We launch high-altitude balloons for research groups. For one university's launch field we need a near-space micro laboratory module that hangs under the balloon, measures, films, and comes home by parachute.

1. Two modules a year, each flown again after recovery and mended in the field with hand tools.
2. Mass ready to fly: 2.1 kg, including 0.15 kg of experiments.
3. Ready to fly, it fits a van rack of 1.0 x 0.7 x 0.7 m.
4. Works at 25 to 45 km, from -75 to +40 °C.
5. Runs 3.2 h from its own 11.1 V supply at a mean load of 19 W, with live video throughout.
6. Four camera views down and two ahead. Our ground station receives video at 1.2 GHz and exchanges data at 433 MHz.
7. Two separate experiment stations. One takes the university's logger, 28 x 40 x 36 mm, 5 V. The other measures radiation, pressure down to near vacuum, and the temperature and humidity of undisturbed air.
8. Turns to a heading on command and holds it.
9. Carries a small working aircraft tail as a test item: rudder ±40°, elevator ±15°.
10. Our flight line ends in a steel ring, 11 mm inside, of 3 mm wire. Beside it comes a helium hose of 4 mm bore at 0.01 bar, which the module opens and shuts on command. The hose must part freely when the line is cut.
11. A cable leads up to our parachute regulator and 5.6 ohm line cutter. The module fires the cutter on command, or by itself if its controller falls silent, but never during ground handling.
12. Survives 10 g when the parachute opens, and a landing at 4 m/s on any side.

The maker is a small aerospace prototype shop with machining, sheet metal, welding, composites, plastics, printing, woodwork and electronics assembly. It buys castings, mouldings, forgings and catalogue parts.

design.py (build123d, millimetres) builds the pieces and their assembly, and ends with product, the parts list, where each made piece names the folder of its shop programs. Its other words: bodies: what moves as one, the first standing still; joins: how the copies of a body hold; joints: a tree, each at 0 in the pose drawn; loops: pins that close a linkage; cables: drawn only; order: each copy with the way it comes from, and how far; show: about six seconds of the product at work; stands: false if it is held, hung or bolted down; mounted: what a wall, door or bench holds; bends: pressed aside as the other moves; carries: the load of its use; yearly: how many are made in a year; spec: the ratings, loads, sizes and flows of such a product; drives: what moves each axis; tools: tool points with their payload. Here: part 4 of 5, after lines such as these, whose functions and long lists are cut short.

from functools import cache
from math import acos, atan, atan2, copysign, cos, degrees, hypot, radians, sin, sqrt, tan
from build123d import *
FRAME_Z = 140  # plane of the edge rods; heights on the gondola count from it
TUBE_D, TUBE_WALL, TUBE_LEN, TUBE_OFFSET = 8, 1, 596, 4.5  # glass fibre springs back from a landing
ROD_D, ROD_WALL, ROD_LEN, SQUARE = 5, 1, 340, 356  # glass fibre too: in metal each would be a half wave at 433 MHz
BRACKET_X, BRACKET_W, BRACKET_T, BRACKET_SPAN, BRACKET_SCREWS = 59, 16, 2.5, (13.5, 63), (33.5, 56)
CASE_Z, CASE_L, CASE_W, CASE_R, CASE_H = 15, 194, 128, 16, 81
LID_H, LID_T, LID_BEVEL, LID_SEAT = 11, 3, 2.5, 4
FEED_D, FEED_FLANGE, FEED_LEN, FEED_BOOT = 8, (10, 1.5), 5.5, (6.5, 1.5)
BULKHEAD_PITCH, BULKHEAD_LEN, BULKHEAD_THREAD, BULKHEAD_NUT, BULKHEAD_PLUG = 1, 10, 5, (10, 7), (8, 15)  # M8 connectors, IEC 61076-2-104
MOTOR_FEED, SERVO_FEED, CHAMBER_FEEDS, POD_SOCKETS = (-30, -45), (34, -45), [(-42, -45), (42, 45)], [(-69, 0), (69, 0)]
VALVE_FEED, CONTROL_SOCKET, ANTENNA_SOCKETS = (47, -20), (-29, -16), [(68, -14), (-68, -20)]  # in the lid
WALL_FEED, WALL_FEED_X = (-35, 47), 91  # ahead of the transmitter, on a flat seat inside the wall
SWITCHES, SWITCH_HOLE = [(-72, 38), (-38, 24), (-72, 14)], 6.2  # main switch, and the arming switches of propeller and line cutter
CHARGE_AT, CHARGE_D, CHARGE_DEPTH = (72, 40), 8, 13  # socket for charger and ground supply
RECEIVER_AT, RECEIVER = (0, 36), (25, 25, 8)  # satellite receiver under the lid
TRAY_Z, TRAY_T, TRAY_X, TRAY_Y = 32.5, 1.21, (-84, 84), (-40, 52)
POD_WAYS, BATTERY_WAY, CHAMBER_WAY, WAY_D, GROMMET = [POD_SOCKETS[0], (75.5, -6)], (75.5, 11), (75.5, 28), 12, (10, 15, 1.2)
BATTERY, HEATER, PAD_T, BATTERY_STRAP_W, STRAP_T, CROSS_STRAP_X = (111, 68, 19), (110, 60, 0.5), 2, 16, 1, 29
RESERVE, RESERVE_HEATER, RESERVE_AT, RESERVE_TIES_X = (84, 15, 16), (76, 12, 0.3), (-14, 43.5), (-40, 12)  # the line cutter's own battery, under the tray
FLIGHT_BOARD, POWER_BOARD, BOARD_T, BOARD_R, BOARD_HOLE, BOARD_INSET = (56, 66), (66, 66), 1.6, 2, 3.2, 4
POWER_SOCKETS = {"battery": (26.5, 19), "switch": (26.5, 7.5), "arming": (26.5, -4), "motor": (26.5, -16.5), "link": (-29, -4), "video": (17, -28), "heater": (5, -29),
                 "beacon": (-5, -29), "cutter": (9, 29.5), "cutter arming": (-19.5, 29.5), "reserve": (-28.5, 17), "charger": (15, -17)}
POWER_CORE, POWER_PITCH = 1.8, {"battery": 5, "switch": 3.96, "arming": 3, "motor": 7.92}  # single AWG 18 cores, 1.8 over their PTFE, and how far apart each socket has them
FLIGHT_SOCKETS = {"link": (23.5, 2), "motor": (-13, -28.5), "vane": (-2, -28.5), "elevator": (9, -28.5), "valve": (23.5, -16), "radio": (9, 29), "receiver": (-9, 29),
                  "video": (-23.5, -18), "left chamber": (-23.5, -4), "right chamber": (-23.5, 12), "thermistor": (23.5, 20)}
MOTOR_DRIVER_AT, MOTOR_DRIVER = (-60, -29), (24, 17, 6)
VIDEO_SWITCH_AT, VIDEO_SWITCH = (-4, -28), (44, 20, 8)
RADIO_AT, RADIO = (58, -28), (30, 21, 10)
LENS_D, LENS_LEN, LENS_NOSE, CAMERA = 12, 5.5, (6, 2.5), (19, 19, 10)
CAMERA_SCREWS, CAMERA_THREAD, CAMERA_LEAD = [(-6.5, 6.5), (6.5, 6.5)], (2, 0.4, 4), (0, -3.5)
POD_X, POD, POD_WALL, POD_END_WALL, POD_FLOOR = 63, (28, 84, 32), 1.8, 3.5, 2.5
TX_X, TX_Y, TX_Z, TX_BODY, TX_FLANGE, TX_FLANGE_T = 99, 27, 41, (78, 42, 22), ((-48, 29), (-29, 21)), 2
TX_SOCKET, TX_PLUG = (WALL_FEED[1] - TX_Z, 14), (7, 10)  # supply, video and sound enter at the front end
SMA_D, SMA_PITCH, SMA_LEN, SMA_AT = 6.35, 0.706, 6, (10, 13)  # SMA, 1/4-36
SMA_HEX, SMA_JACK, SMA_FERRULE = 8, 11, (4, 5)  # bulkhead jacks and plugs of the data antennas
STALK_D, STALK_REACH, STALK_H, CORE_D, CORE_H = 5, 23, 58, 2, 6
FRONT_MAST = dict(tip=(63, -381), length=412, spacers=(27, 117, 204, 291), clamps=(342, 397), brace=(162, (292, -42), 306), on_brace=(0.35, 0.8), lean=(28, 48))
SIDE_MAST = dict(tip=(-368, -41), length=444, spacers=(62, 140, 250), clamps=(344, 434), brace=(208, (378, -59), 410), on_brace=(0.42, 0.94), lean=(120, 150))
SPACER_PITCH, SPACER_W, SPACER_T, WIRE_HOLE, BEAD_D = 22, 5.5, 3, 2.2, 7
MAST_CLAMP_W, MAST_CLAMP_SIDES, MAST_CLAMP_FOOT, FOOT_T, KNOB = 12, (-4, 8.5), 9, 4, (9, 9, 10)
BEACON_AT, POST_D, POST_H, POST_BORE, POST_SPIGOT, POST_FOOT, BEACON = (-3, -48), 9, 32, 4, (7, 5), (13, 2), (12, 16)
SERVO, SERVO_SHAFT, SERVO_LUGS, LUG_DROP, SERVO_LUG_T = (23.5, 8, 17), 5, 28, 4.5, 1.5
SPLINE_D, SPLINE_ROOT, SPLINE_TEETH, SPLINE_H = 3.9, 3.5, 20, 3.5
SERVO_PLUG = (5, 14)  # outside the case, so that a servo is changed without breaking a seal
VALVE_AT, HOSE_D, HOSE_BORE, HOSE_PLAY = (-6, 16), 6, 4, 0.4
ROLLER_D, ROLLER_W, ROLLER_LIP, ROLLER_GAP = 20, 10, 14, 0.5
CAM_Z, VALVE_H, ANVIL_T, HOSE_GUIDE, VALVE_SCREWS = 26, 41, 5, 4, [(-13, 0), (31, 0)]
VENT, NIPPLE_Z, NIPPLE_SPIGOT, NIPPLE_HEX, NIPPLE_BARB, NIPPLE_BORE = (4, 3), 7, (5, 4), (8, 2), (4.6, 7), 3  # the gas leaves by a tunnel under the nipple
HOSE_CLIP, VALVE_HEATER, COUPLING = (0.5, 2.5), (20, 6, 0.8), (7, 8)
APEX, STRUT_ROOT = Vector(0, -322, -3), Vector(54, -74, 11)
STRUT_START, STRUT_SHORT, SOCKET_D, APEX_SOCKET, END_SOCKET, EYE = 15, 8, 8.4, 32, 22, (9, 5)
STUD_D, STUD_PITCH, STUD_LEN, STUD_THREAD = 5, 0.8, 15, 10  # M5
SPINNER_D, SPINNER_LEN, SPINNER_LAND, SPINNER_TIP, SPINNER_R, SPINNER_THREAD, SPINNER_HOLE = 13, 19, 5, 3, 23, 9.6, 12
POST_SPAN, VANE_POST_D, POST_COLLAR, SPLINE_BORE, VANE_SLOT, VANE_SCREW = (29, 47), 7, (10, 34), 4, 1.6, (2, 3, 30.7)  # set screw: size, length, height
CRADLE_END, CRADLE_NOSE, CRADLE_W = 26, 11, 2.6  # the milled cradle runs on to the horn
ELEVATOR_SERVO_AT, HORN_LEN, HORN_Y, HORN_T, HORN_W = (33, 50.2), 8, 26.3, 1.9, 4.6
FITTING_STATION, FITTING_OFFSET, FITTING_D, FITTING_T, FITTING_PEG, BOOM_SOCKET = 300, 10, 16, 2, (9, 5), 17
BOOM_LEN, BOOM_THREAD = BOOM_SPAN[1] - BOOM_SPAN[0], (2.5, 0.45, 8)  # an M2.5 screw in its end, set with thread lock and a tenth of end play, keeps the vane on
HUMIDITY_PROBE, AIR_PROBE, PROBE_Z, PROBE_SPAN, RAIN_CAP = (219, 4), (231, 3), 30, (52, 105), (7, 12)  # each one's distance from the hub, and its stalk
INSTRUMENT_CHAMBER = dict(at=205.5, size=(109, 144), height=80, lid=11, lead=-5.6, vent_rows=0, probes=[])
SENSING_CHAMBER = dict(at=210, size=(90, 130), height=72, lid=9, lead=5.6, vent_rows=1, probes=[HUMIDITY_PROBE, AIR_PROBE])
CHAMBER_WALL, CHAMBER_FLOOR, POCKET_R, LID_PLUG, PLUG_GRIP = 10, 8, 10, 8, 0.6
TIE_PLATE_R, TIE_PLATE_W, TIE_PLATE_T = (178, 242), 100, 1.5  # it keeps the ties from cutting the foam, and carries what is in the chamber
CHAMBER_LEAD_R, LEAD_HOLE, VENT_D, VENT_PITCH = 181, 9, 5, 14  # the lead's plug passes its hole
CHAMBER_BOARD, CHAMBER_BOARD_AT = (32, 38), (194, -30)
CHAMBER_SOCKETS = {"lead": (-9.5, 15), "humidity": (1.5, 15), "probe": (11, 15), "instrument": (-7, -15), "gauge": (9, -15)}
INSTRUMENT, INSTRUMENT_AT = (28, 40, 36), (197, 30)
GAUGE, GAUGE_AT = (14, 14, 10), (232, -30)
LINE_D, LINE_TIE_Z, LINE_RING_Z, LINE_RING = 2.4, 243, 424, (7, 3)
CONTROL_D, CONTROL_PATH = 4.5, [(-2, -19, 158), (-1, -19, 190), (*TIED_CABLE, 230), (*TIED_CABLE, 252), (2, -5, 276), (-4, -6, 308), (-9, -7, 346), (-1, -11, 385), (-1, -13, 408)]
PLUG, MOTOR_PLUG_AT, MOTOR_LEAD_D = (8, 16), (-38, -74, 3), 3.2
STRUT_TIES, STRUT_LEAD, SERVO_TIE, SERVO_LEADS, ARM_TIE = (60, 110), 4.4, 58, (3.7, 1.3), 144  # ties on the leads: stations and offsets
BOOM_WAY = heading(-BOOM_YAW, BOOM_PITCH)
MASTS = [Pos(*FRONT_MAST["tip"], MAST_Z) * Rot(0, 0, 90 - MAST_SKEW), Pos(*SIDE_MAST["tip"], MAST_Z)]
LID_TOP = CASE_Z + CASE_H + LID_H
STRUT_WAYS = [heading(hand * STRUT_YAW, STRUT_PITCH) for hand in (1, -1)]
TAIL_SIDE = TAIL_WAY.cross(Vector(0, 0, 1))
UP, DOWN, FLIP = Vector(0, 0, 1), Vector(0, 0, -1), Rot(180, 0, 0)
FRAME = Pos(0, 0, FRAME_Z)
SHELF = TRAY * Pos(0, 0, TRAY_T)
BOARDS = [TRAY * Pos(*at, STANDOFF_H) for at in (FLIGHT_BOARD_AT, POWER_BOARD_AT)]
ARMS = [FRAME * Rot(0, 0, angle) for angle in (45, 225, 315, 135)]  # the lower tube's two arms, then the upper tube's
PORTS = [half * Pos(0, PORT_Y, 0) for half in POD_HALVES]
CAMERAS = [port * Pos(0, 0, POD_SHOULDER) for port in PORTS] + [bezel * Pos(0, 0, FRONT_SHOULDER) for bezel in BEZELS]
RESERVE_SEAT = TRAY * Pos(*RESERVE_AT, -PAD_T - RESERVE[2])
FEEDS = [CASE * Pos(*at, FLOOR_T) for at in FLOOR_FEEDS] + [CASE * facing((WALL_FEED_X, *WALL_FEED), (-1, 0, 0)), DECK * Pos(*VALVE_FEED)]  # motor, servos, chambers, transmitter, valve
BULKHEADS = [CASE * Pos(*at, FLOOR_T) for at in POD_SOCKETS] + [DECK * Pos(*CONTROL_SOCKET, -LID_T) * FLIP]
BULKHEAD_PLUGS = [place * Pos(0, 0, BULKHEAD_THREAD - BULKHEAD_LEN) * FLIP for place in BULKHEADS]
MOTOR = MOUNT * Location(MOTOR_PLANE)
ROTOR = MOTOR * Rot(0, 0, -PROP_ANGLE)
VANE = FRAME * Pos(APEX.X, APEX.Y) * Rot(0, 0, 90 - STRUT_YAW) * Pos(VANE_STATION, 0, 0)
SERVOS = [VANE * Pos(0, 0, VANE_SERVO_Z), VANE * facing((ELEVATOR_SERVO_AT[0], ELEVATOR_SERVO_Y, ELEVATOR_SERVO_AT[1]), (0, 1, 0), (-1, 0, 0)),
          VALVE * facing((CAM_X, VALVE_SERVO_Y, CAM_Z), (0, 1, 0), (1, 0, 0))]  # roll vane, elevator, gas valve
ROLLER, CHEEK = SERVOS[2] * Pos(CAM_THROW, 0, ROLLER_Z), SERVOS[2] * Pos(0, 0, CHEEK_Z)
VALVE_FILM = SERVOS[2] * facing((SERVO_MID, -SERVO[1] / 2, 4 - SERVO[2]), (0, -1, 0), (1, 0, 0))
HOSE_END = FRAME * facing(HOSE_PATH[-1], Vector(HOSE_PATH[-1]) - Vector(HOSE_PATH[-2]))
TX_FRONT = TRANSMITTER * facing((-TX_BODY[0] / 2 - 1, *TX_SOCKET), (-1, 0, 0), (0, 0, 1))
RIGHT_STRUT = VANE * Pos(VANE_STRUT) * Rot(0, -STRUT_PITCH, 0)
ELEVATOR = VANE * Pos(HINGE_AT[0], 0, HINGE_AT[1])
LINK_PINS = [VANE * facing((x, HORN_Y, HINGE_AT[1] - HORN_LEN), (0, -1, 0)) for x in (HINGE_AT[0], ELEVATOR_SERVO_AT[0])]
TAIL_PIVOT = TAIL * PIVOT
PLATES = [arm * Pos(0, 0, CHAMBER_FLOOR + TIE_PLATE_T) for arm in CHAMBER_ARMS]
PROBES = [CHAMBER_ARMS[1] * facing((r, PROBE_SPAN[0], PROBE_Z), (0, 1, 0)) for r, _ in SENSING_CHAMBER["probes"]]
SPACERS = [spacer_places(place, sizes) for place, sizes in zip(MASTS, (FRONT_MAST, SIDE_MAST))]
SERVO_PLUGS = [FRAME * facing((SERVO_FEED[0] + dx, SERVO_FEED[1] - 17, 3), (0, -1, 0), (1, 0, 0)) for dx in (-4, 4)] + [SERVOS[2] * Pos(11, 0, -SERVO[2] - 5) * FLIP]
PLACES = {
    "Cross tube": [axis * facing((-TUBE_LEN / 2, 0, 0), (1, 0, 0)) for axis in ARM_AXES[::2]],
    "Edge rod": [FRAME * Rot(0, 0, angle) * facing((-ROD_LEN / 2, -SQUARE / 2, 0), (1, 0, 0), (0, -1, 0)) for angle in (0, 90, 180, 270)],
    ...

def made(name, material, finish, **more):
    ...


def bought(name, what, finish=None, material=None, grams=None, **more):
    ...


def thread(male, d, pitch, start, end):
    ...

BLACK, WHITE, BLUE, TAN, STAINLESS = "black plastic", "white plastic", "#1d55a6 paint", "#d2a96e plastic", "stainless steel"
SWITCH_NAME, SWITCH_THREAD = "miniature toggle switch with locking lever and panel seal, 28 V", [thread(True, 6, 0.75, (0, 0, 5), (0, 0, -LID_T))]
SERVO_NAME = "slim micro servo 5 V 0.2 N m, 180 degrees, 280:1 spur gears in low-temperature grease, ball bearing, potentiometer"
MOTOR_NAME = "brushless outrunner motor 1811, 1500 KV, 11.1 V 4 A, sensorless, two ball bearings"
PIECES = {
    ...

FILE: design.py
    **made("Spinner", "aluminium 6061-T6", "aluminium", threads=[thread(False, STUD_D, STUD_PITCH, (0, 0, 0), (0, 0, SPINNER_THREAD))]),
    **made("Vane pylon", "ASA", BLACK),
    **made("Vane post", "aluminium 6061-T6", "aluminium", threads=[thread(False, VANE_SCREW[0], 0.4, (0, POST_COLLAR[0] / 2, VANE_SCREW[2]), (0, SPLINE_BORE / 2, VANE_SCREW[2]))]),
    **made("Roll vane", "PC", "#cc2440 plastic"),
    **made("Fin carrier", "ASA", BLACK),
    **made("Fin", "ABS", "#b5a898 plastic"),
    **made("Stabiliser", "aluminium 7075-T6", "#c4691e paint"),
    **made("Elevator joiner", "spring steel", "#2f628c paint"),
    **made("Right elevator", "ABS", "#2f628c plastic"),
    **made("Left elevator", "ABS", "#2f628c plastic"),
    **made("Elevator horn", "brass C260", "brass"),
    **made("Push rod", "stainless spring steel 301", "stainless steel"),
    **made("Discharge wick", "stainless spring steel 301", "stainless steel"),
    **made("Tail boom", "aluminium 7075-T6", "black paint", threads=[thread(False, *BOOM_THREAD[:2], (0, 0, BOOM_LEN), (0, 0, BOOM_LEN - BOOM_THREAD[2]))]),
    **made("Tail fitting", "ASA", BLACK),
    **made("Tail vane", "plywood", "#cfae3c paint"),
    **made("Tail cap", "ABS", BLACK),
    **made("Tie plate", "plywood", "maple"),
    **{k: v for name in ("Instrument chamber", "Instrument chamber lid", "Sensing chamber", "Sensing chamber lid") for k, v in made(name, "foam", TAN).items()},
    **bought("Cross tube", "pultruded glass-fibre tube 8 x 6, 596 long", WHITE, "FR4", 25),
    **bought("Edge rod", "pultruded glass-fibre tube 5 x 3, 340 long", "#7a1e24 plastic", "FR4", 8),
    **bought("Line ring", "welded ring 3 x 11, stainless", "stainless steel", "stainless steel 304", 2.5),
    **bought("Riser cord", "braided aramid cord 2.4 mm, 2000 N", "black rubber", "cord", 1.2),
    **bought("Suspension sling", "braided polyester cord 2.4 mm, 1400 N", "black rubber", "cord", 3),
    **bought("Bridle ring", "welded ring 4 x 16, stainless, black oxide", "blackened steel", "stainless steel 304", 6),
    **bought("Bridle cord", "braided nylon cord 4 mm, 2400 N", "#4d5a3a rubber", "cord", 4),
    **bought("Cord sleeve", "adhesive-lined heat-shrink sleeve 6 x 20", "#6d6a78 rubber", "rubber", 0.2),
    **bought("Hand strap", "polyester webbing band 10 x 1 with two sewn eyes", "black rubber", "fabric", 3, flexible=True),
    **{k: v for name in ("Line tie", "Strut lashing", "Tail lashing", "Rod tie", "Tube tie", "Motor lead tie", "Servo lead tie", "Reserve tie")
       for k, v in bought(name, "cable tie 2.5 x 100", BLACK, "PA6", 0.2, flexible=True).items()},
    **{k: v for name in ("Instrument tie", "Instrument lid tie", "Sensing lid tie") for k, v in bought(name, "releasable cable tie 2.5 x 250", BLACK, "PA6", 0.6, flexible=True).items()},
    **bought("Chamber lead tie", "cable tie 2.5 x 100, white", WHITE, "PA6", 0.2, flexible=True),
    **{k: v for name in ("Brace binding", "Corner binding") for k, v in bought(name, "waxed lacing cord 0.8 mm", "#efe3b0 rubber", "cord", 0.1).items()},
    **bought("Socket binding", "waxed lacing cord 0.8 mm, black", "black rubber", "cord", 0.1),
    **bought("Tip sleeve", "adhesive-lined heat-shrink end cap 4 x 20", "#23307c rubber", "rubber", 0.2),
    **bought("Gasket", "low-temperature silicone O-ring 192 x 3, 40 Shore A", "#b0402c rubber", "silicone", 5),
    **bought("Grommet", "silicone grommet, 10 bore, for a 12 mm hole", "black rubber", "silicone", 0.3),
    **bought("Feed through", "hermetic header, 8 mm, six glass-sealed pins of 5 A with solder cups and a boot at each end", BLACK, "stainless steel 304", 2),
    **bought("Bulkhead socket", "hermetic M8 panel socket, four poles, keyed, 4 A", "steel", "brass C360", 3,
             threads=[thread(True, FEED_D, BULKHEAD_PITCH, (0, 0, -BULKHEAD_LEN), (0, 0, BULKHEAD_THREAD - BULKHEAD_LEN))]),
    **bought("Bulkhead plug", "M8 cable plug with coupling nut, four poles, keyed, 4 A", BLACK, "PA6", 2.5, threads=[thread(False, FEED_D, BULKHEAD_PITCH, (0, 0, 0), (0, 0, BULKHEAD_THREAD))]),
    **bought("Antenna socket", "hermetic SMA bulkhead jack, 50 ohm", "brass", "brass C360", 3, threads=[thread(True, SMA_D, SMA_PITCH, (0, 0, SMA_JACK), (0, 0, SMA_JACK - SMA_LEN))]),
    **bought("Antenna plug", "SMA crimp plug, 50 ohm", "brass", "brass C360", 2.5, threads=[thread(False, SMA_D, SMA_PITCH, (0, 0, 0), (0, 0, SMA_LEN))]),
    **bought("Relief valve", "two-way breather valve, opens at 30 kPa outward and 2 kPa inward, 8 mm spigot", BLACK, "PA6", 3),
    **bought("Charge socket", "sealed two-pole panel socket with screw cap, 8 mm, 12.6 V 3 A", BLACK, "PA6", 3),
    **bought("Main switch", f"{SWITCH_NAME}, three poles of 5 A", "steel", "PA6", 7.5, threads=SWITCH_THREAD),
    **{k: v for name in ("Arming switch", "Cutter switch") for k, v in bought(name, f"{SWITCH_NAME}, two poles of 5 A in parallel", "steel", "PA6", 6, threads=SWITCH_THREAD).items()},
    **bought("Switch nut", "ISO4035 M6x0.75", STAINLESS),
    **bought("Satellite receiver", "GNSS receiver with patch antenna, 3.3 V 40 mA, to 50 km", "#c9b79c plastic", "FR4", 16),
    **bought("Battery", "lithium-ion battery 3S2P 18650, 11.1 V 6.7 Ah, with protection circuit and thermistor", "#2c6fc2 plastic", "PVC", 340),
    **bought("Reserve battery", "lithium-polymer stick battery 3S, 11.1 V 0.45 Ah, 10 A, with protection circuit, balancer and thermistor", "#d8d8d0 plastic", "PVC", 42),
    **bought("Reserve heater", "self-adhesive polyimide film heater 12 V 1 W with thermostat and thermal fuse", "#c8761c plastic", "PET", 0.5),
    **bought("Battery heater", "self-adhesive polyimide film heater 12 V 4 W with thermostat and thermal fuse", "#c8761c plastic", "PET", 4),
    **bought("Battery strap", "hook-and-loop strap 16 x 350", "black rubber", "fabric", 4, flexible=True),
    **bought("Cross strap", "hook-and-loop strap 16 x 250", "black rubber", "fabric", 3, flexible=True),
    **bought("Motor driver", "reversing brushless motor controller 11.1 V 10 A", "#b02222 plastic", "FR4", 9),
    **bought("Video switch", "six-way video switch with recorder and overlay, 11.1 V 2 W", BLACK, "FR4", 22),
    **bought("Data radio", "433 MHz 1 W two-way data radio, 5 V, two antenna ports", "aluminium", "aluminium 6061-T6", 15),
    **bought("Camera", "board camera 19 x 19 with M12 lens and two M2 holes in its back, 5 V 0.4 W", BLACK, "ABS", 12,
             threads=[thread(False, *CAMERA_THREAD[:2], (*at, CAMERA[2]), (*at, CAMERA[2] - CAMERA_THREAD[2])) for at in CAMERA_SCREWS]),
    **bought("Window", "glass window 12 x 1", "clear", "glass", 0.3),
    **bought("Video transmitter", "1.2 GHz video and sound transmitter, 11.1 V 6 W, aluminium case", "#cfc8c0 paint", "aluminium 6061-T6", 115,
             threads=[thread(True, SMA_D, SMA_PITCH, (TX_BODY[0] / 2, *SMA_AT), (TX_BODY[0] / 2 + SMA_LEN, *SMA_AT))]),
    **bought("Antenna stalk", "semi-rigid coaxial pigtail with SMA elbow plug, 50 ohm", "brass", "brass C260", 14,
             threads=[thread(False, SMA_D, SMA_PITCH, (0, -STALK_REACH, -STALK_H), (0, SMA_LEN + 0.5 - STALK_REACH, -STALK_H))]),
    **bought("Antenna potting", "black epoxy potting resin", BLACK, "resin", 1),
    **bought("Spacer bead", "epoxy adhesive resin", "#efe3b0 plastic", "resin", 0.1),
    **bought("Thumb screw", "thumb screw M3 x 10 with a plastic knob", BLACK, "PA6", 1.2, threads=[thread(True, 3, 0.5, (0, 0, 0), (0, 0, -KNOB[2]))]),
    **bought("Beacon", "LED strobe beacon 11.1 V 1 W with a clear lens", "clear", "PC", 4),
    **bought("Gas tube", "low-temperature silicone hose 6 x 4", "#e6d9b8 rubber", "silicone", 6, tube=HOSE_D),
    **bought("Hose nipple", "hose nipple with a plain 5 mm spigot, for a 4 mm hose, 3 mm bore", "aluminium", "aluminium 6061-T6", 0.5),
    **bought("Hose clip", "spring hose clip 6 mm, stainless", "stainless steel", "stainless steel 304", 0.2),
    **bought("Hose coupling", "breakaway hose coupling for a 4 mm hose, parts at 5 N", WHITE, "acetal (POM)", 0.4),
    **bought("Valve heater", "self-adhesive polyimide film heater 5 V 1.5 W with thermostat and thermal fuse", "#c8761c plastic", "PET", 0.15),
    **{k: v for name in ("Roller bearing inner", "Roller bearing outer") for k, v in bought(name, "BEARING 688", STAINLESS).items()},
    **{k: v for name in ("Cheek bearing inner", "Cheek bearing outer") for k, v in bought(name, "BEARING 683", STAINLESS).items()},

    **bought("Servo case", SERVO_NAME, "#77787c paint", "aluminium 6061-T6", 8),
    **bought("Servo output", SERVO_NAME, "brass", "brass C360", 0.8, threads=[thread(False, 2, 0.4, (0, 0, SPLINE_H), (0, 0, SPLINE_H - 6))]),
    **bought("Servo arm", "servo horn for a 3.9 mm 20-tooth spline, 1.25 hole at 7.5", WHITE, "PA6-GF30", 0.3),
    **bought("Servo plug", "keyed three-pole servo plug and socket with a latch, 3 A", BLACK, "PA6", 0.6),
    **bought("Transmitter plug", "keyed four-pole plug for supply, video and sound, 3 A", BLACK, "PA6", 1),
    **bought("Keeper", "silicone keeper for 1.2 mm push rod", "white rubber", "silicone", 0.02),
    **bought("Motor stator", MOTOR_NAME, "copper", "aluminium 6061-T6", 7),
    **bought("Motor bearing", MOTOR_NAME, "steel", "bearing steel 100Cr6", 0.3),
    **bought("Motor rotor", MOTOR_NAME, "chrome", "steel C45", 6),
    **bought("Propeller", "two-blade propeller 6 x 5 inch, 5 mm bore", BLACK, "PA6-GF30", 5),
    **bought("Motor plug", "keyed three-pole motor plug and socket, 15 A", "#c9cdf0 plastic", "PA6", 2),
    **bought("Flight line plug", "keyed four-pole plug for line cutter and parachute regulator, 5 A", BLACK, "PA6", 3),
    **bought("Test instrument", "three-axis acceleration and magnetic field logger, 5 V 0.3 W", "dark grey plastic", "ABS", 55),
    **bought("Radiation counter", "gamma radiation counter module, 5 V 0.2 W", "dark grey plastic", "ABS", 50),
    **bought("Vacuum gauge", "micro Pirani pressure sensor module, 0.01 to 100 mbar, 5 V 0.1 W, analogue output, to -75 C", "steel", "stainless steel 304", 4),
    **bought("Air probe", "Pt1000 air temperature probe, a silvered chip on a 3 mm glass-fibre stalk, -200 to 150 C", "stainless steel", "FR4", 0.8),
    **bought("Humidity probe", "radiosonde humidity probe with rain cap, capacitive, 5 V 2 mA, output 0 to 1 V, to -90 C", WHITE, "PA6", 1.5),
    **{k: v for name in ("Case insert", "Lid insert", "Rail insert", "Pod insert", "Clamp insert", "Pylon insert") for k, v in bought(name, "INSERT M3x4").items()},
    **bought("Rim insert", "INSERT M3x5.7"),
    **bought("Lid washer", "ISO7089 M3", STAINLESS),
    **{k: v for name in ("Rail screw", "Bracket screw", "Tray screw", "Board screw", "Transmitter screw", "Holder screw") for k, v in bought(name, "ISO7045 M3x6", STAINLESS).items()},
    **{k: v for name in ("Pod screw", "Deck screw", "Hub screw") for k, v in bought(name, "ISO7045 M3x8", STAINLESS).items()},
    **{k: v for name in ("Carrier screw", "Lid screw") for k, v in bought(name, "ISO7045 M3x10", STAINLESS).items()},
    **bought("Boom screw", "ISO7045 M2.5x8", STAINLESS),
    **bought("Camera screw", "ISO7045 M2x4", STAINLESS),
    **bought("Pivot screw", "ISO7045 M2x8", STAINLESS),
    **bought("Pivot nut", "ISO4032 M2", STAINLESS),
    **bought("Cross pin", "ISO2338 1.5x8", STAINLESS),
    **bought("Cheek screw", "TAPPING 2.2x9.5", STAINLESS),
    **bought("Strut screw", "ISO7045 M3x12", STAINLESS),
    **bought("Strut nut", "ISO4032 M3", STAINLESS),
    **bought("Standoff", "STANDOFF M3x8"),
    **bought("Clamp screw", "ISO7045 M2x10", STAINLESS),
    **bought("Plate screw", "ISO7045 M2x10", STAINLESS),
    **bought("Motor screw", "ISO7045 M2x6", STAINLESS),
    **bought("Horn screw", "ISO7045 M2x6", STAINLESS),
    **bought("Clamp nut", "ISO4032 M2", STAINLESS),
    **bought("Motor nut", "ISO4032 M2", STAINLESS),
    **bought("Plate nut", "ISO4032 M2", STAINLESS),
    **bought("Set screw", "ISO4026 M3x4", STAINLESS),
    **bought("Vane screw", "ISO4026 M2x3", STAINLESS),
    **bought("Servo screw", "TAPPING 2.2x6.5", STAINLESS),
    **bought("Fin screw", "TAPPING 2.2x6.5", STAINLESS),
    **bought("Stabiliser screw", "TAPPING 2.2x6.5", STAINLESS),
}


def copies(*names):
    return [f"{name}-{k + 1}" for name in names for k in range(len(PLACES.get(name, [FRAME])))]


def joined(name, kind, *hosts):
    """Joins each copy of a piece to its host; a single host takes them all."""
    return [[copy, hosts[k % len(hosts)], kind] for k, copy in enumerate(copies(name))]


def spot(place, *at):
    return (place * Pos(*at)).position


def way(place, *direction):
    return spot(place, *direction) - place.position


def listed(vector):
    return [round(v, 4) for v in vector]


MOVING = {
    "propeller": copies("Motor rotor", "Propeller adapter", "Set screw", "Propeller", "Spinner"),
    "roll vane": ["Servo output-1", "Vane post-1", "Vane screw-1", "Roll vane-1"],
    "servo arm": ["Servo output-2", "Servo arm-1", "Horn screw-1"],
    "elevator": copies("Elevator joiner", "Right elevator", "Left elevator", "Elevator horn"),
    "push rod": copies("Push rod", "Keeper"),
    "valve cam": ["Servo output-3", "Servo arm-2", "Horn screw-2", *copies("Valve cam", "Roller bearing inner", "Cheek bearing inner")],
    "valve roller": copies("Valve roller", "Roller bearing outer"),
    "tail vane": copies("Tail fitting", "Tail vane", "Tail cap", "Pivot screw", "Pivot nut"),
}
GONDOLA = [copy for copy in copies(*PIECES) if copy != "Line ring-1" and not any(copy in body for body in MOVING.values())]
ARM_TUBES = ["Cross tube-1"] * 2 + ["Cross tube-2"] * 2
ROD_ENDS = [(2, 3), (3, 1), (1, 4), (4, 2)]  # the corners that each edge rod runs between
SPACER_RODS = [f"{side} {rod}-1" for side, sizes in (("Front", FRONT_MAST), ("Side", SIDE_MAST)) for rod, key in (("mast", "spacers"), ("brace", "on_brace")) for _ in sizes[key]]
CHAMBER_COPIES = ["Instrument chamber-1", "Sensing chamber-1"]

JOINS = [
    # Frame: plastic sockets on tubes are bonded with a silyl polymer that stays elastic in the cold, and so lets them shrink
    *joined("Cross tube", "glue", "Hub-1"),
    *joined("Corner fitting", "glue", *ARM_TUBES),
    *joined("Corner binding", "tie", *copies("Corner fitting")),
    *[[rod, f"Corner fitting-{k}", "glue"] for rod, ends in zip(copies("Edge rod"), ROD_ENDS) for k in ends],
    *joined("Buffer ball", "glue", *ARM_TUBES),
    *joined("End plug", "glue", *ARM_TUBES),
    *joined("Tube clamp", "clamp", *ARM_TUBES),
    *[["Hand strap-1", copy, "tie"] for copy in copies("Cross tube")],
    # The inserts are melted in and the standoffs clinched
    *joined("Case insert", "press", "Case-1"),
    *joined("Rim insert", "press", "Case-1"),
    *joined("Lid insert", "press", "Lid-1"),
    *joined("Rail insert", "press", "Lid-1"),
    *joined("Pod insert", "press", *["Camera pod-1"] * 2, *["Camera pod-2"] * 2),
    *joined("Clamp insert", "press", *copies("Mast clamp")),
    *joined("Pylon insert", "press", "Vane pylon-1"),
    *joined("Standoff", "press", "Tray-1"),
    *joined("Feed through", "glue", *["Case-1"] * (len(FEEDS) - 1), "Lid-1"),
    *joined("Bulkhead socket", "glue", "Case-1", "Case-1", "Lid-1"),
    *joined("Antenna socket", "glue", "Lid-1"),
    *joined("Bezel", "glue", "Case-1"),
    *joined("Port ring", "glue", *["Camera pod-1"] * 2, *["Camera pod-2"] * 2),
    *joined("Window", "glue", *copies("Port ring", "Bezel")),
    *[[copy, "Case-1", "glue"] for copy in copies("Floor foam", "Front foam", "Rear foam", "End foam")],
    *[[copy, "Lid-1", "glue"] for copy in copies("Lid foam", "Satellite receiver", "Relief valve", "Charge socket", "Beacon post")],
    ["Beacon-1", "Beacon post-1", "glue"],
    *[[copy, "Tray-1", "glue"] for copy in copies("Motor driver", "Video switch", "Data radio", "Battery pad", "Reserve pad")],
    ["Battery heater-1", "Battery-1", "glue"],
    ["Reserve heater-1", "Reserve battery-1", "glue"],
    *[[loop, copy, "tie"] for loop in copies("Battery strap", "Cross strap") for copy in ("Battery-1", "Tray-1")],
    *[[loop, copy, "tie"] for loop in copies("Reserve tie") for copy in ("Reserve battery-1", "Tray-1")],
    # Gas valve
    *[["Gas tube-1", copy, "press"] for copy in copies("Hose nipple", "Hose coupling")],
    ["Hose nipple-1", "Valve body-1", "glue"],
    ["Hose clip-1", "Gas tube-1", "clamp"],
    *[[copy, "Valve cam-1", "press"] for copy in copies("Roller bearing inner", "Cheek bearing inner")],
    ["Roller bearing outer-1", "Valve roller-1", "press"],
    ["Cheek bearing outer-1", "Valve cheek-1", "glue"],
    ["Valve heater-1", "Servo case-3", "glue"],
    # Antennas
    *joined("Antenna lobe", "solder", "Antenna stalk-1"),
    ["Antenna potting-1", "Antenna stalk-1", "glue"],
    *joined("Brace binding", "tie", *["Front mast-1"] * 2, *["Side mast-1"] * 2),
    *joined("Brace binding", "tie", *["Front brace-1"] * 2, *["Side brace-1"] * 2),
    *joined("Antenna spacer", "glue", *SPACER_RODS),
    *joined("Spacer bead", "glue", *SPACER_RODS),
    *joined("Spacer bead", "glue", *copies("Antenna spacer")),
    *joined("Tip sleeve", "glue", "Front mast-1", "Side mast-1"),
    # Boom, roll vane unit and tail
    *joined("Strut", "glue", "Motor mount-1"),
    *joined("Strut", "glue", *copies("Strut end")),
    *joined("Strut lashing", "tie", *copies("Strut")),
    *joined("Strut lashing", "tie", "Edge rod-1"),
    ["Vane pylon-1", "Strut-1", "glue"],
    *joined("Cross pin", "glue", "Motor mount-1", "Motor mount-1", "Vane pylon-1", *copies("Strut end")),
    *joined("Socket binding", "tie", "Motor mount-1", "Motor mount-1", *copies("Strut end")),
    ["Elevator horn-1", "Elevator joiner-1", "solder"],
    *[[copy, "Elevator joiner-1", "glue"] for copy in copies("Right elevator", "Left elevator")],
    ["Roll vane-1", "Vane post-1", "glue"],
    *joined("Keeper", "press", "Push rod-1"),
    *joined("Discharge wick", "glue", "Fin-1", "Stabiliser-1"),
    ["Tail boom-1", "Hub-1", "glue"],
    ["Boom screw-1", "Tail boom-1", "glue"],  # thread lock
    *[["Tail lashing-1", copy, "tie"] for copy in ("Tail boom-1", "Edge rod-3")],
    ["Tail vane-1", "Tail fitting-1", "glue"],
    ["Tail cap-1", "Tail vane-1", "glue"],
    # Ties that relieve the leads
    *joined("Motor lead tie", "tie", "Strut-2"),
    *joined("Servo lead tie", "tie", "Strut-1"),
    *joined("Chamber lead tie", "tie", "Cross tube-1"),
    # Chambers: tied down, and so are their instruments and lids
    *joined("Tie plate", "glue", *CHAMBER_COPIES),
    *joined("Rod tie", "tie", "Edge rod-4", "Edge rod-1", "Edge rod-2", "Edge rod-3"),
    *joined("Rod tie", "tie", *[CHAMBER_COPIES[0]] * 2, *[CHAMBER_COPIES[1]] * 2),
    *joined("Tube tie", "tie", "Cross tube-1"),
    *joined("Tube tie", "tie", *CHAMBER_COPIES),
    *joined("Chamber board", "glue", *copies("Tie plate")),
    ["Vacuum gauge-1", "Tie plate-2", "glue"],
    *[[copy, "Sensing chamber-1", "glue"] for copy in copies("Humidity probe", "Air probe")],
    *joined("Instrument tie", "tie", *copies("Test instrument", "Radiation counter")),
    *joined("Instrument tie", "tie", *copies("Tie plate")),
    *[[tie, copy, "tie"] for tie, *hosts in zip(copies("Instrument lid tie", "Sensing lid tie"), copies("Instrument chamber lid", "Sensing chamber lid"), copies("Tie plate")) for copy in hosts],
    *[[copy, host, "press"] for copy, host in zip(copies("Instrument chamber lid", "Sensing chamber lid"), CHAMBER_COPIES)],
    # Rigging: the hitches are shifted until the gondola hangs level; the slack cords run free through the ring, and the sling is only looped through its two rings
    *joined("Riser cord", "tie", *copies("Deck rail")),
    *joined("Riser cord", "tie", "Bridle ring-1"),
    *joined("Bridle cord", "tie", "Case-1"),
    *joined("Cord sleeve", "glue", *["Bridle cord-1"] * 2, *["Bridle cord-2"] * 2),
    *[["Suspension sling-1", copy, "tie"] for copy in ("Bridle ring-1", "Line ring-1")],
    *[["Line tie-1", copy, "tie"] for copy in ("Suspension sling-1", "Gas tube-1")],
]


def hinge(name, on, moves, place, axis=(0, 0, 1), **more):
    return dict(name=name, type="hinge", on=on, moves=moves, at=listed(place.position), axis=listed(way(place, *axis)), **more)


JOINTS = [
    # Yaw is the twist of sling and flight line. Hose and control cable are laced along the line and twist with it, so nothing winds up between them
    hinge("yaw", "flight line", "gondola", FRAME * Pos(0, 0, LINE_RING_Z - LINE_RING[0]), flexes="Suspension sling-1"),
    hinge("propeller", "gondola", "propeller", MOTOR * Pos(0, 0, 8)),
    hinge("roll vane", "gondola", "roll vane", SERVOS[0], range=[-45, 45]),
    hinge("elevator servo", "gondola", "servo arm", SERVOS[1], range=[-20, 20]),
    hinge("elevator", "gondola", "elevator", ELEVATOR * Pos(0, CRADLE_END / 2, 0), (0, 1, 0)),
    hinge("push rod", "elevator", "push rod", LINK_PINS[0] * Pos(0, 0, -HORN_T / 2)),
    hinge("gas valve", "gondola", "valve cam", SERVOS[2], range=[0, 180]),
    hinge("valve roller", "valve cam", "valve roller", ROLLER * Pos(0, 0, ROLLER_W / 2)),
    hinge("tail vane", "gondola", "tail vane", TAIL_PIVOT * Pos(0, 0, BOOM_SOCKET / 2), holds_by=["Tail fitting-1", "Tail boom-1"]),  # its clamp is set to slip at 0.15 N m
]
SERVO_RATING = dict(rated=0.1, peak=0.2, speed=600, brake=False)  # the valve needs 0.02 N m; shut, it bears 30 N at dead centre

# ---------------------------------------------------------------- wiring


def lead(d, finish, *points):
    """A cable on the gondola through the points, bent to three and a half diameters at each."""
    points = [Vector(p) + Vector(0, 0, FRAME_Z) for p in points]
    marks = [(points[0], (points[1] - points[0]).normalized())]
    for before, corner, after in zip(points, points[1:], points[2:]):
        come, go = (corner - before).normalized(), (after - corner).normalized()
        turn = come.get_angle(go)
        reach = max(3.5 * d * tan(radians(turn) / 2), min((corner - before).length, (after - corner).length) * 0.4 * (turn < 30))
        marks += [(corner - come * reach, come), (corner + go * reach, go)] if turn > 0.5 else [(corner, go)]
    marks.append((points[-1], (points[-1] - points[-2]).normalized()))
    return dict(d=d, finish=finish, through=[["gondola", listed(at), listed(along)] for at, along in marks])


def local(place, *at):
    return spot(place, *at) - Vector(0, 0, FRAME_Z)


def over(start, end, height):
    """Up from one point, across at that height, and up or down to the other."""
    start, end = Vector(start), Vector(end)
    return start, (start.X, start.Y, height), (end.X, end.Y, height), end


def arch(start, end, height, bulge):
    """Between two sockets that stand too close for a plain bend."""
    out = (end - start).normalized() * bulge
    return start, start + UP * 4, (*tuple(start - out)[:2], height), (*tuple(end + out)[:2], height), end + UP * 4, end


def flight(socket):
    return local(BOARDS[0], *FLIGHT_SOCKETS[socket], BOARD_T)


def power(socket):
    return local(BOARDS[1], *POWER_SOCKETS[socket], BOARD_T)


def top(at, size, dx=0, dy=0):
    return local(SHELF, at[0] + dx, at[1] + dy, size[2])


def video(dx, dy=0):
    return top(VIDEO_SWITCH_AT, VIDEO_SWITCH, dx, dy)


def beside(at, dx, dy, z):
    return at[0] + dx, at[1] + dy, z


def eye(spacer):
    """Straight through a spacer's eye, from the mast's tip toward its root."""
    return [local(spacer, SPACER_PITCH, 0, z) for z in (-5, SPACER_T + 5)]


def on_left_strut(station, lift):
    return APEX + STRUT_WAYS[1] * station + UP * lift


def by_right_strut(level):
    return [local(RIGHT_STRUT, SERVO_TIE + s, SERVO_LEADS[0], level * SERVO_LEADS[1]) for s in (12, -10)]


def plug_ends(k):
    """Where a servo's lead enters its plug from the case, and where it leaves for the servo."""
    ends = [local(SERVO_PLUGS[k], 0, 0, z) for z in (0, SERVO_PLUG[1])]
    return ends[::-1] if k == 2 else ends


def feed_ends(k, dx=0):
    """A header's boot on the side of its flange, and the one on the far side of the wall."""
    return [local(FEEDS[k], dx, 0, z) for z in (FEED_FLANGE[1] + FEED_BOOT[1], -FEED_LEN - FEED_BOOT[1])]


def bulkhead_ends(k, dy=0):
    """The back of a socket inside the case, and that of its plug outside."""
    return local(BULKHEADS[k], 0, 0, FEED_FLANGE[1] + FEED_BOOT[1]), local(BULKHEAD_PLUGS[k], 0, dy, BULKHEAD_PLUG[1])


def antenna_ends(k):
    return local(PLACES["Antenna socket"][k], 0, 0, -SMA_FERRULE[1]), local(PLACES["Antenna plug"][k], 0, 0, SMA_HEX + SMA_FERRULE[1])


def camera_back(k):
    return local(CAMERAS[k], *CAMERA_LEAD, CAMERA[2])


def pod_lead(k):
    """It loops through its pod, which so comes 40 off the floor before the plug is undone."""
    side, floor = (1, -1)[k % 2], CASE_Z - POD[2] + POD_FLOOR
    plug = bulkhead_ends(k // 2, side * 1.2)[1]
    loop = over(plug, (copysign(POD_X - 7, plug.X), 2 * plug.Y, floor + 10), floor + 2)
    return lead(1.6, WIRE, *loop[:3], *over(loop[3], camera_back(k), CASE_Z - 3)[1:])


def core(finish, socket, pole, end, height, *more):
    """One of the two cores of a power lead, from its own contact."""
    return lead(POWER_CORE, finish, *over(power(socket) + Vector(0, pole * POWER_PITCH[socket] / 2, 0), end, height), *more)


def in_chamber(socket):
    return CHAMBER_BOARD_AT[0] + CHAMBER_SOCKETS[socket][0], CHAMBER_BOARD_AT[1] + CHAMBER_SOCKETS[socket][1], BOARD_T


def chamber_lead(k, side):
    """From its header under the case along the lower cross tube, round its clamp and up into a chamber."""
    arm, start = (ARMS[1], ARMS[0])[k], (feed_ends(2 + k)[1], (*CHAMBER_FEEDS[k], 3))
    along = [(74, 0, 1.2), (83, side * 0.4, 1.2), (94, side * 1.5, -3), (114, side * 1.5, -3), (135, side, -5.5), (CHAMBER_LEAD_R, side, -5.5)]
    inside = arch(Vector(CHAMBER_LEAD_R, side, 0), Vector(in_chamber("lead")), 26, 9)[1:]
    return lead(2.5, GREY_WIRE, *start, *[local(arm, *p) for p in along], *[local(PLATES[k], *p) for p in inside])


def instrument_lead(plate):
    socket = in_chamber("instrument")
    return lead(1.6, WIRE, *[local(plate, *p) for p in (socket, (*socket[:2], 28), (INSTRUMENT_AT[0], INSTRUMENT_AT[1] - INSTRUMENT[1] / 2, 28))])


def probe_lead(socket, probe):
    start, level = in_chamber(socket), PROBE_Z - CHAMBER_FLOOR - TIE_PLATE_T
    return lead(1.4, WIRE, *[local(PLATES[1], *p) for p in (start, (*start[:2], level), (probe[0], 0, level), (probe[0], PROBE_SPAN[0], level))])


WIRE, RED_WIRE, SERVO_WIRE, COAX, GREY_WIRE = "black rubber", "#b3202a rubber", "#d9861c rubber", "white rubber", "light grey rubber"
BATTERY_END, SWITCH_Z = BATTERY[0] / 2, LID_TOP - 18.1
RESERVE_LEAD, RESERVE_HEATER_LEAD = local(RESERVE_SEAT, RESERVE[0] / 2, -3, RESERVE[2] / 2), local(RESERVE_SEAT, RESERVE_HEATER[0] / 2, -5, -0.8)
HEATER_Z = CASE_Z + TRAY_Z - PAD_T - BATTERY[2] - HEATER[2] / 2
FRONT_EYES, SIDE_EYES = ([eye(spacer) for spacer in spacers] for spacers in SPACERS)

# Supply
# Battery 11.1 V, 6.7 Ah, through a 10 A fuse and the main switch to the power board, which gives:
#   motor rail 11.1 V 4 A, 5.8 A at peak torque: own 8 A fuse and arming switch, motor driver, three AWG 20 cores along the left strut, propeller motor
#   video rail 11.1 V 0.9 A: own fuse and transistor, video switch, six cameras (5 V from the switch) and the transmitter
#   switched 11.1 V, each behind a fuse of its own: the heaters of battery and reserve 0.45 A, beacon 0.1 A, and the parachute regulator on the control cable
#   servo rail 5 V 1.8 A with the valve's heater, and logic rail 5 V 0.9 A, each from a 2 A converter, through the link to the flight board
# Each 5 V feed that leaves the case has a current limiter: 0.4 A to a chamber, 0.8 A to a vane's servo, 1 A to the valve. Both chambers shorted leave the logic rail at 1.4 A.
# The line cutter, 5.6 ohm on the control cable, takes 1.9 A from the battery or from the reserve, through a diode each, the cutter switch and the main switch's third pole.
# The cutter switch is closed last before launch. The cutter is fired by command, or once, for 26 s, by the keep-alive timer; a latch then stops the timer until a switch is opened.
# The charge socket reaches the battery ahead of the main switch through a fuse, and tops the reserve up through a resistor and a diode. No two sockets of the power board are alike.
# The flight board drives the three servos (each with its own potentiometer and driver) and the motor driver's input, and feeds and reads
# radio, satellite receiver, battery thermistor and both chambers. No drive has a brake. The main switch cuts all drives and the cutter, the arming switch the propeller.
# Mean watts: video 10.4, heaters 3 (7.5 installed), propeller 2.2 (44 for a twentieth of the time), servos 1, logic, radio and instruments 1.8, beacon 0.3, converters 0.5.
# That is 19 W, and 61 of the battery's 74 Wh in 3.2 h. Then the controller turns the video off by the clock, and the rest lasts 1.5 h more.
# Power leads are drawn core by core. Each other lead is one sheath round all its cores: three to a servo, five to a chamber.
# The leads to the lid are 150 mm longer than drawn, so that the lid can be laid beside the case
CABLES = [
    *[core(finish, "battery", pole, beside(BATTERY_WAY, 1.5, 1.1 * pole, 33), 77 + 1.4 * pole, (BATTERY_END, BATTERY_WAY[1] + 1.1 * pole, 33)) for finish, pole in ((RED_WIRE, -1), (WIRE, 1))],
    lead(1.4, RED_WIRE, (HEATER[0] / 2, BATTERY_WAY[1] - 3.5, HEATER_Z), *over(beside(BATTERY_WAY, -1.5, -3.5, HEATER_Z), power("heater") + Vector(1.5, 0, 0), 77)),
    lead(1.2, WIRE, (BATTERY_END, BATTERY_WAY[1] + 1, 38), *over(beside(BATTERY_WAY, -3.5, 1, 38), flight("thermistor"), 86)),
    *[core(RED_WIRE, socket, pole, beside(at, 3.5 * pole, 0, SWITCH_Z), height + 1.1 * pole) for socket, at, height in (("switch", SWITCHES[0], 77), ("arming", SWITCHES[1], 75)) for pole in (-1, 1)],
    *[core(finish, "motor", pole, top(MOTOR_DRIVER_AT, MOTOR_DRIVER, 7, 3 + 2 * pole), 81) for finish, pole in ((RED_WIRE, 1), (WIRE, -1))],
    lead(2.8, RED_WIRE, *over(power("cutter arming"), beside(SWITCHES[2], 2, 0, SWITCH_Z), 73)),
    lead(2.8, RED_WIRE, *over(beside(SWITCHES[2], -2, 0, SWITCH_Z), (*SWITCHES[0], SWITCH_Z), 79)),
    lead(2.8, RED_WIRE, RESERVE_LEAD, (58, RESERVE_LEAD.Y, RESERVE_LEAD.Z), *over(beside(CHAMBER_WAY, -1.5, 2, RESERVE_LEAD.Z), power("reserve"), 86)),
    lead(1.4, RED_WIRE, RESERVE_HEATER_LEAD, (56, RESERVE_HEATER_LEAD.Y - 2, RESERVE_HEATER_LEAD.Z), *over(beside(CHAMBER_WAY, -2, -2.5, RESERVE_HEATER_LEAD.Z), power("heater") + Vector(-1.5, 0, 0), 83)),
    lead(2.8, RED_WIRE, *over(power("charger"), (*CHARGE_AT, LID_TOP - CHARGE_DEPTH), 81)),
    lead(1.4, SERVO_WIRE, *over(flight("motor"), top(MOTOR_DRIVER_AT, MOTOR_DRIVER, 0, 4), 70)),
    lead(3.4, WIRE, *arch(flight("link"), power("link"), 88, 14)),
    lead(MOTOR_LEAD_D, WIRE, *over(top(MOTOR_DRIVER_AT, MOTOR_DRIVER, -8), (-44, -33, 0), 70)[:3], (*MOTOR_FEED, 49), feed_ends(0)[0]),
    lead(MOTOR_LEAD_D, WIRE, feed_ends(0)[1], (*MOTOR_FEED, 0.5), (-8, -50, 0.5), (-9, *MOTOR_PLUG_AT[1:]), Vector(MOTOR_PLUG_AT) + Vector(PLUG[1], 0, 0)),
    lead(MOTOR_LEAD_D, WIRE, MOTOR_PLUG_AT, (-46, -74, 3), (-60, -88, 1), (-78, -104, 10), (-56, -122, 17), on_left_strut(185, 4.6), on_left_strut(165, 4.9), on_left_strut(147, 8.3), on_left_strut(128, STRUT_LEAD),
         on_left_strut(45, STRUT_LEAD), on_left_strut(31, 7.2), APEX + Vector(-7, 6, 7.4), local(MOTOR, -8, 2.5, 2.5)),
    *[lead(2.5, WIRE, *over(flight(name), feed_ends(1, dx)[0], height)) for name, dx, height in (("vane", -1.4, 69), ("elevator", 1.4, 75))],
    *[lead(2.5, WIRE, feed_ends(1, dx)[1], beside(SERVO_FEED, dx, 0, plug_ends(k)[0].Z), plug_ends(k)[0]) for k, dx in enumerate((-1.4, 1.4))],
    lead(2.5, WIRE, plug_ends(0)[1], plug_ends(0)[1] + Vector(0, -6, 0), *by_right_strut(-1), *[local(VANE, *p) for p in ((30, 17, 8), (7, 17, 15), (7, SERVO[1] / 2, 15))]),
    lead(2.5, WIRE, plug_ends(1)[1], plug_ends(1)[1] + Vector(0, -6, 0), *by_right_strut(1), *[local(VANE, *p) for p in ((35, 16, 22), (35, 16, ELEVATOR_SERVO_AT[1] - SERVO[1] / 2))]),
    lead(2.5, SERVO_WIRE, *over(flight("valve"), feed_ends(5)[1], 86)),
    lead(2.5, SERVO_WIRE, feed_ends(5)[0], (*VALVE_FEED, 124), (38, -44, 146), plug_ends(2)[0] + Vector(0, -14, 3), plug_ends(2)[0]),
    lead(2.5, SERVO_WIRE, plug_ends(2)[1], local(SERVOS[2], 11, 0, -SERVO[2])),
    lead(1.2, RED_WIRE, *over(local(VALVE_FILM, 0, 0, VALVE_HEATER[2]), local(SERVO_PLUGS[2], 0, 0.35 * SERVO_PLUG[0], 3), 143)),
    lead(1.8, WIRE, *over(flight("radio"), top(RADIO_AT, RADIO, -8, 4), 85)),
    lead(1.6, WIRE, *over(flight("receiver"), (RECEIVER_AT[0], RECEIVER_AT[1] - 6, LID_TOP - LID_T - RECEIVER[2]), 88)),
    lead(1.8, COAX, top(RADIO_AT, RADIO, 10, 4), top(RADIO_AT, RADIO, 10, 4) + UP * 14, (*ANTENNA_SOCKETS[0], 86), antenna_ends(0)[0]),
    lead(1.8, COAX, *over(top(RADIO_AT, RADIO, 10, -4), antenna_ends(1)[0], 78)),
    lead(1.8, COAX, antenna_ends(0)[1], (*ANTENNA_SOCKETS[0], 133), (62, -60, 132), *FRONT_EYES[3][::-1], *FRONT_EYES[2][::-1], (FRONT_EYES[1][1] + FRONT_EYES[4][0]) / 2),
    lead(1.8, COAX, antenna_ends(1)[1], (*ANTENNA_SOCKETS[1], 131), (-84, -46, 132), SIDE_EYES[2][1]),
    lead(1.4, RED_WIRE, FRONT_EYES[0][0] + Vector(0, -16, 2), *FRONT_EYES[0], *FRONT_EYES[1], *FRONT_EYES[4], *FRONT_EYES[5], FRONT_EYES[5][1] + Vector(12, 16, -2)),
    lead(1.4, RED_WIRE, SIDE_EYES[0][0] + Vector(-42, 0, 4), *[p for pair in SIDE_EYES for p in pair], SIDE_EYES[4][1] + Vector(12, -8, 6)),
    *[pod_lead(k) for k in range(len(PORTS))],
    lead(2.4, WIRE, *over(bulkhead_ends(0)[0], video(-17, 5), 66)),
    lead(2.4, WIRE, bulkhead_ends(1)[0], (*POD_SOCKETS[1], 28), *over((*POD_WAYS[1], 40), video(17, 5), 67)),
    *[lead(1.6, WIRE, camera_back(k), (video(dx).X, VIDEO_SWITCH_AT[1], camera_back(k).Z), video(dx)) for k, dx in enumerate((-11, 11), len(PORTS))],
    lead(1.6, WIRE, *over(flight("video"), video(-3, 7), 72)),
    lead(1.8, RED_WIRE, *over(power("video"), video(0, -4), 80)),
    lead(2.4, WIRE, *over(video(6, 4), (64, WALL_FEED[0], 74), 74)[:3], (76, WALL_FEED[0], CASE_Z + WALL_FEED[1]), feed_ends(4)[0]),
    lead(2.4, WIRE, feed_ends(4)[1], (TX_X + TX_SOCKET[1], WALL_FEED[0], CASE_Z + WALL_FEED[1]), local(TX_FRONT, 0, 0, TX_PLUG[1])),
    lead(1.8, RED_WIRE, *over(power("beacon"), (*BEACON_AT, LID_TOP + POST_H - 5), 82)),
    lead(3.6, WIRE, *over(power("cutter"), bulkhead_ends(2)[0], 82)),
    lead(CONTROL_D, WIRE, bulkhead_ends(2)[1], (*CONTROL_SOCKET, 133), *CONTROL_PATH),
    lead(2.5, GREY_WIRE, *over(flight("left chamber"), feed_ends(2)[0], 75)),
    lead(2.5, GREY_WIRE, *over(flight("right chamber"), beside(CHAMBER_WAY, 2, 0, 32), 88), (*CHAMBER_FEEDS[1], 32), feed_ends(3)[0]),
    *[chamber_lead(k, sizes["lead"]) for k, sizes in enumerate((INSTRUMENT_CHAMBER, SENSING_CHAMBER))],
    *[instrument_lead(plate) for plate in PLATES],
    lead(1.4, WIRE, *[local(PLATES[1], *p) for p in over(in_chamber("gauge"), (*GAUGE_AT, GAUGE[2]), 18)]),
    probe_lead("humidity", HUMIDITY_PROBE),
    probe_lead("probe", AIR_PROBE),
]

# ---------------------------------------------------------------- order of assembly


def put(names, direction=UP, travel=40):
    return [{"put": names if isinstance(names, list) else [names], "from": listed(direction), "travel": travel}]


def each(name, travel=20, axis=(0, 0, 1), only=slice(None)):
    """Every copy of a piece comes along an axis of its own."""
    return [step for copy, place in list(zip(copies(name), PLACES[name]))[only] for step in put(copy, way(place, *axis), travel)]


def in_place(how, *names):
    return [{"put": [copy], "in_place": how} for copy in copies(*names)]


def group(name, first, *steps):
    return [{"group": name, "steps": [{"put": [first]}, *[step for some in steps for step in some]]}]


def edge_rod(k):
    """Its two saddles open opposite ways, so it is brought in aslant and swung down into one and up into the other."""
    middle = PLACES["Edge rod"][k] * Pos(0, 0, ROD_LEN / 2)
    outward = way(middle, 1, 0, 0)
    return {"put": [f"Edge rod-{k + 1}"], "turn": {"at": listed(middle.position), "axis": listed(outward), "angle": 3 if k % 2 else -3}, "path": [listed(outward * 20)]}


def cameras(name, holder, *numbers):
    """Cameras are focused and screwed to their holder on the bench."""
    steps = [put(f"Camera-{k + 1}", way(CAMERAS[k], 0, 0, -1), 12) + each("Camera screw", 8, only=slice(2 * k, 2 * k + 2)) for k in numbers]
    return group(name, holder, *steps)


def glazed(name, ring, k):
    return group(name, ring, each("Window", only=slice(k, k + 1)))


def pod(k):
    pair = slice(2 * k, 2 * k + 2)
    ports = range(len(PORTS))[pair]
    aside = [step for i in ports for step in glazed(f"port {i + 1}", f"Port ring-{i + 1}", i) + cameras(f"pod camera {i + 1}", f"Camera plate-{i + 1}", i)]
    return aside + group(f"pod {k + 1}", f"Camera pod-{k + 1}", each("Pod insert", only=pair), *[put(f"@port {i + 1}", DOWN, 12) + put(f"@pod camera {i + 1}") for i in ports], each("Holder screw", only=pair))


def servo(k, direction, travel):
    return put([f"Servo case-{k + 1}", f"Servo output-{k + 1}"], direction, travel) + each("Servo screw", 10, only=slice(2 * k, 2 * k + 2))


MOTOR_WAY, VANE_LEFT = way(MOTOR, 0, 0, 1), way(VANE, 0, 1, 0)
MAST_TIPS = [way(place, -1, 0, 0) for place in MASTS]
# The leads are soldered to their headers before these are bonded in, and each case is leak-tested with its lid on
ORDER = [
    {"put": ["Hub-1"]}, *each("Cross tube", TUBE_LEN), *in_place("tied", "Hand strap"),  # its eyes are sewn round the tubes
    *each("Tube clamp", 220, (1, 0, 0)), *each("Upper bracket", 30), *each("Lower bracket", 30), *each("Clamp screw", 12), *each("Clamp nut", 6),
    *each("Corner fitting", 80, (1, 0, 0)), *map(edge_rod, range(len(ROD_ENDS))), *in_place("wound", "Corner binding"), *each("End plug"), *each("Buffer ball", 50),
    *group("pylon", "Vane pylon-1", put("Pylon insert-1", VANE_LEFT, 10)),
    *group("boom", "Motor mount-1", each("Strut", 30), put("@pylon", STRUT_WAYS[0], 120), put("Strut end-1", STRUT_WAYS[0], 25), put("Strut end-2", STRUT_WAYS[1], 25),
           each("Cross pin", 10), in_place("wound", "Socket binding")),

    {"put": ["@boom"], "turn": {"at": listed(spot(FRAME, 0, STRUT_ROOT.Y - EYE[0] / 2, BRACKET_SPAN[0])), "axis": [1, 0, 0], "angle": -2}, "path": [[0, -30, 0], [0, 0, 80]]},
    *each("Strut screw"), *each("Strut nut", 8), *in_place("tied", "Strut lashing"),
    *put("Tail boom-1", BOOM_WAY, 210), *in_place("tied", "Tail lashing"),
    *glazed("bezel 1", "Bezel-1", 4), *glazed("bezel 2", "Bezel-2", 5),
    *group("case", "Case-1", each("Case insert", 10), each("Rim insert", 10), each("Feed through", 12, only=slice(0, -1)), each("Bulkhead socket", 14, only=slice(0, 2)),
           put("@bezel 1", (0, -1, 0), 20), put("@bezel 2", (0, -1, 0), 20)),
    *put("@case", UP, 110), *each("Bracket screw", 10), *each("Hub screw", 10),
    *pod(0), *pod(1), *each("Bulkhead plug", 10, only=slice(0, 2)), *put("@pod 1", DOWN, 60), *put("@pod 2", DOWN, 60), *each("Pod screw"),
    *put("Floor foam-1", UP, 90), {"put": ["Front foam-1"], "path": [[0, 14, 0], [0, 0, 90]]}, {"put": ["Rear foam-1"], "path": [[0, -2.8, 0], [0, 0, 90]]}, *put("End foam-1", UP, 90),
    {"put": ["End foam-2"], "path": [[-2.5, 0, 0], [0, 0, 90]]},
    *group("tray", "Tray-1", each("Standoff", axis=(0, 0, -1)), each("Grommet", 10), put("Battery pad-1", DOWN), put("Battery-1", DOWN), put("Battery heater-1", DOWN), in_place("threaded", "Battery strap", "Cross strap"),
           put("Reserve pad-1", DOWN), put("Reserve battery-1", DOWN), put("Reserve heater-1", DOWN), in_place("tied", "Reserve tie"), put("Motor driver-1"), put("Video switch-1"), put("Data radio-1"), put("Flight board-1"), put("Power board-1"), each("Board screw")),
    *put("@tray", UP, 90), *each("Tray screw"),
    *cameras("front cameras", "Camera angle-1", 4, 5), {"put": ["@front cameras"], "path": [[0, 12, 0], [0, 0, 60]]}, *each("Holder screw", only=slice(-1, None)), *put("Gasket-1"),
    *group("lid", "Lid-1", each("Lid insert"), each("Rail insert"), each("Deck rail"), each("Rail screw"), each("Feed through", only=slice(-1, None)), each("Bulkhead socket", only=slice(-1, None)),
           each("Antenna socket", axis=(0, 0, -1)), *[put(copy, DOWN) for copy in copies("Main switch", "Arming switch", "Cutter switch")], each("Switch nut"), each("Relief valve"), put("Charge socket-1"),
           put("Satellite receiver-1", DOWN), put("Lid foam-1", DOWN), put("Beacon post-1"), put("Beacon-1")),
    *put("@lid"), *each("Lid washer"), *each("Lid screw"), *each("Antenna plug", 10), *each("Bulkhead plug", 10, only=slice(-1, None)),
    *put("Video transmitter-1", (1, 0, 0)), *each("Transmitter screw", 10), *put("Transmitter plug-1", (0, -1, 0), 10),
    *group("lobed antenna", "Antenna stalk-1", each("Antenna lobe", 20, (1, 1, 0.5)), in_place("poured", "Antenna potting")), *put("@lobed antenna", (0, 1, 0), 20),
    *servo(0, UP, 30), *put("Vane post-1"), *put("Vane screw-1", VANE_LEFT, 8), *put("Roll vane-1"),
    *group("elevator", "Elevator joiner-1", put("Elevator horn-1", DOWN, 10), *[put(copy, way(VANE, -1, 0, 0)) for copy in copies("Right elevator", "Left elevator")]),
    *group("fin", "Fin carrier-1", servo(1, VANE_LEFT, 30), put("Servo arm-1", VANE_LEFT, 15), each("Horn screw", 10, only=slice(0, 1)), put("Fin-1", -VANE_LEFT), each("Fin screw", 10),
           put("@elevator"), put("Stabiliser-1"), each("Stabiliser screw", 10), put("Push rod-1", VANE_LEFT, 15), each("Keeper", 4), each("Discharge wick", 10)),
    *put("@fin", UP, 110), *put("Carrier screw-1", VANE_LEFT, 12),
    *each("Mast clamp"), *each("Clamp insert", 8), *put("Valve body-1"), *each("Deck screw"),
    {"put": ["Hose nipple-1"], "path": [[0, 0, NIPPLE_SPIGOT[1] + 0.5], [12, 0, 0], [0, 0, VALVE_H]]}, *servo(2, UP, 30), *put("Valve heater-1"), *put("Servo arm-2", (0, 1, 0), 15), *each("Horn screw", 12, only=slice(1, 2)),
    *group("roller", "Valve roller-1", put(copies("Roller bearing inner", "Roller bearing outer"), (0, 1, 0), 12)), *group("cam", "Valve cam-1", put("@roller", (0, 1, 0), 20)), *put("@cam", (0, 1, 0), 25),
    *group("cheek", "Valve cheek-1", put(copies("Cheek bearing inner", "Cheek bearing outer"), (0, 1, 0), 8)), *put("@cheek", (0, 1, 0), 10), *each("Cheek screw", 12),
    *put("Front mast-1", MAST_TIPS[0], 150), *put("Side mast-1", MAST_TIPS[1], 190), *each("Thumb screw", 12), *put("Front brace-1"), *put("Side brace-1"), *in_place("wound", "Brace binding"),
    *each("Antenna spacer", 10, (1, 0, 0)), *in_place("poured", "Spacer bead"), *each("Tip sleeve", 25, (-1, 0, 0)),
    *put("Tail fitting-1", BOOM_WAY, 30), *put("Boom screw-1", BOOM_WAY, 12), *put("Pivot screw-1", way(TAIL_PIVOT, 0, 1, 0), 12), *put("Pivot nut-1", way(TAIL_PIVOT, 0, -1, 0), 8),
    *put("Tail vane-1", TAIL_SIDE, 10), *put("Tail cap-1", TAIL_SIDE, 10),
    *put("Instrument chamber-1"), *put("Sensing chamber-1"), *each("Tie plate", 80), *in_place("tied", "Rod tie", "Tube tie"), *each("Chamber board", 80), *put("Test instrument-1", UP, 80), *put("Radiation counter-1", UP, 60),
    *put("Vacuum gauge-1", UP, 70), *[step for copy in copies("Humidity probe", "Air probe") for step in put(copy, way(PROBES[0], 0, 0, 1), 20)],
    *in_place("tied", "Instrument tie"),  # the ties that pass under the plates are laid in with them
    *put("Instrument chamber lid-1"), *put("Sensing chamber lid-1"), *in_place("tied", "Instrument lid tie", "Sensing lid tie"),
    *put("Bridle ring-1"), *in_place("tied", "Riser cord", "Bridle cord"), *in_place("threaded", "Cord sleeve"),  # the sleeves slip on before the knots are tied
    *put("Line ring-1"), *in_place("tied", "Suspension sling"),
    *in_place("threaded", "Gas tube"), *in_place("opened", "Hose clip"), *put("Hose coupling-1", way(HOSE_END, 0, 0, 1), 12), *in_place("tied", "Line tie"),
    *put("Flight line plug-1"), *put("Motor plug-1", (0, -1, 0), 20), *put(copies("Servo plug")[:2], DOWN, 20), *put("Servo plug-3", UP, 10),
    *put("Motor plate-1", MOTOR_WAY), *each("Plate screw", 12), *each("Plate nut", 8),
    *put(copies("Motor stator", "Motor bearing", "Motor rotor"), MOTOR_WAY), *each("Motor screw", 12), *each("Motor nut", 8), *in_place("tied", "Motor lead tie", "Servo lead tie", "Chamber lead tie"),
    *put("Propeller adapter-1", MOTOR_WAY), *put("Set screw-1", way(ROTOR, 1, 0, 0), 10), *put("Propeller-1", MOTOR_WAY), *put("Spinner-1", MOTOR_WAY),
]
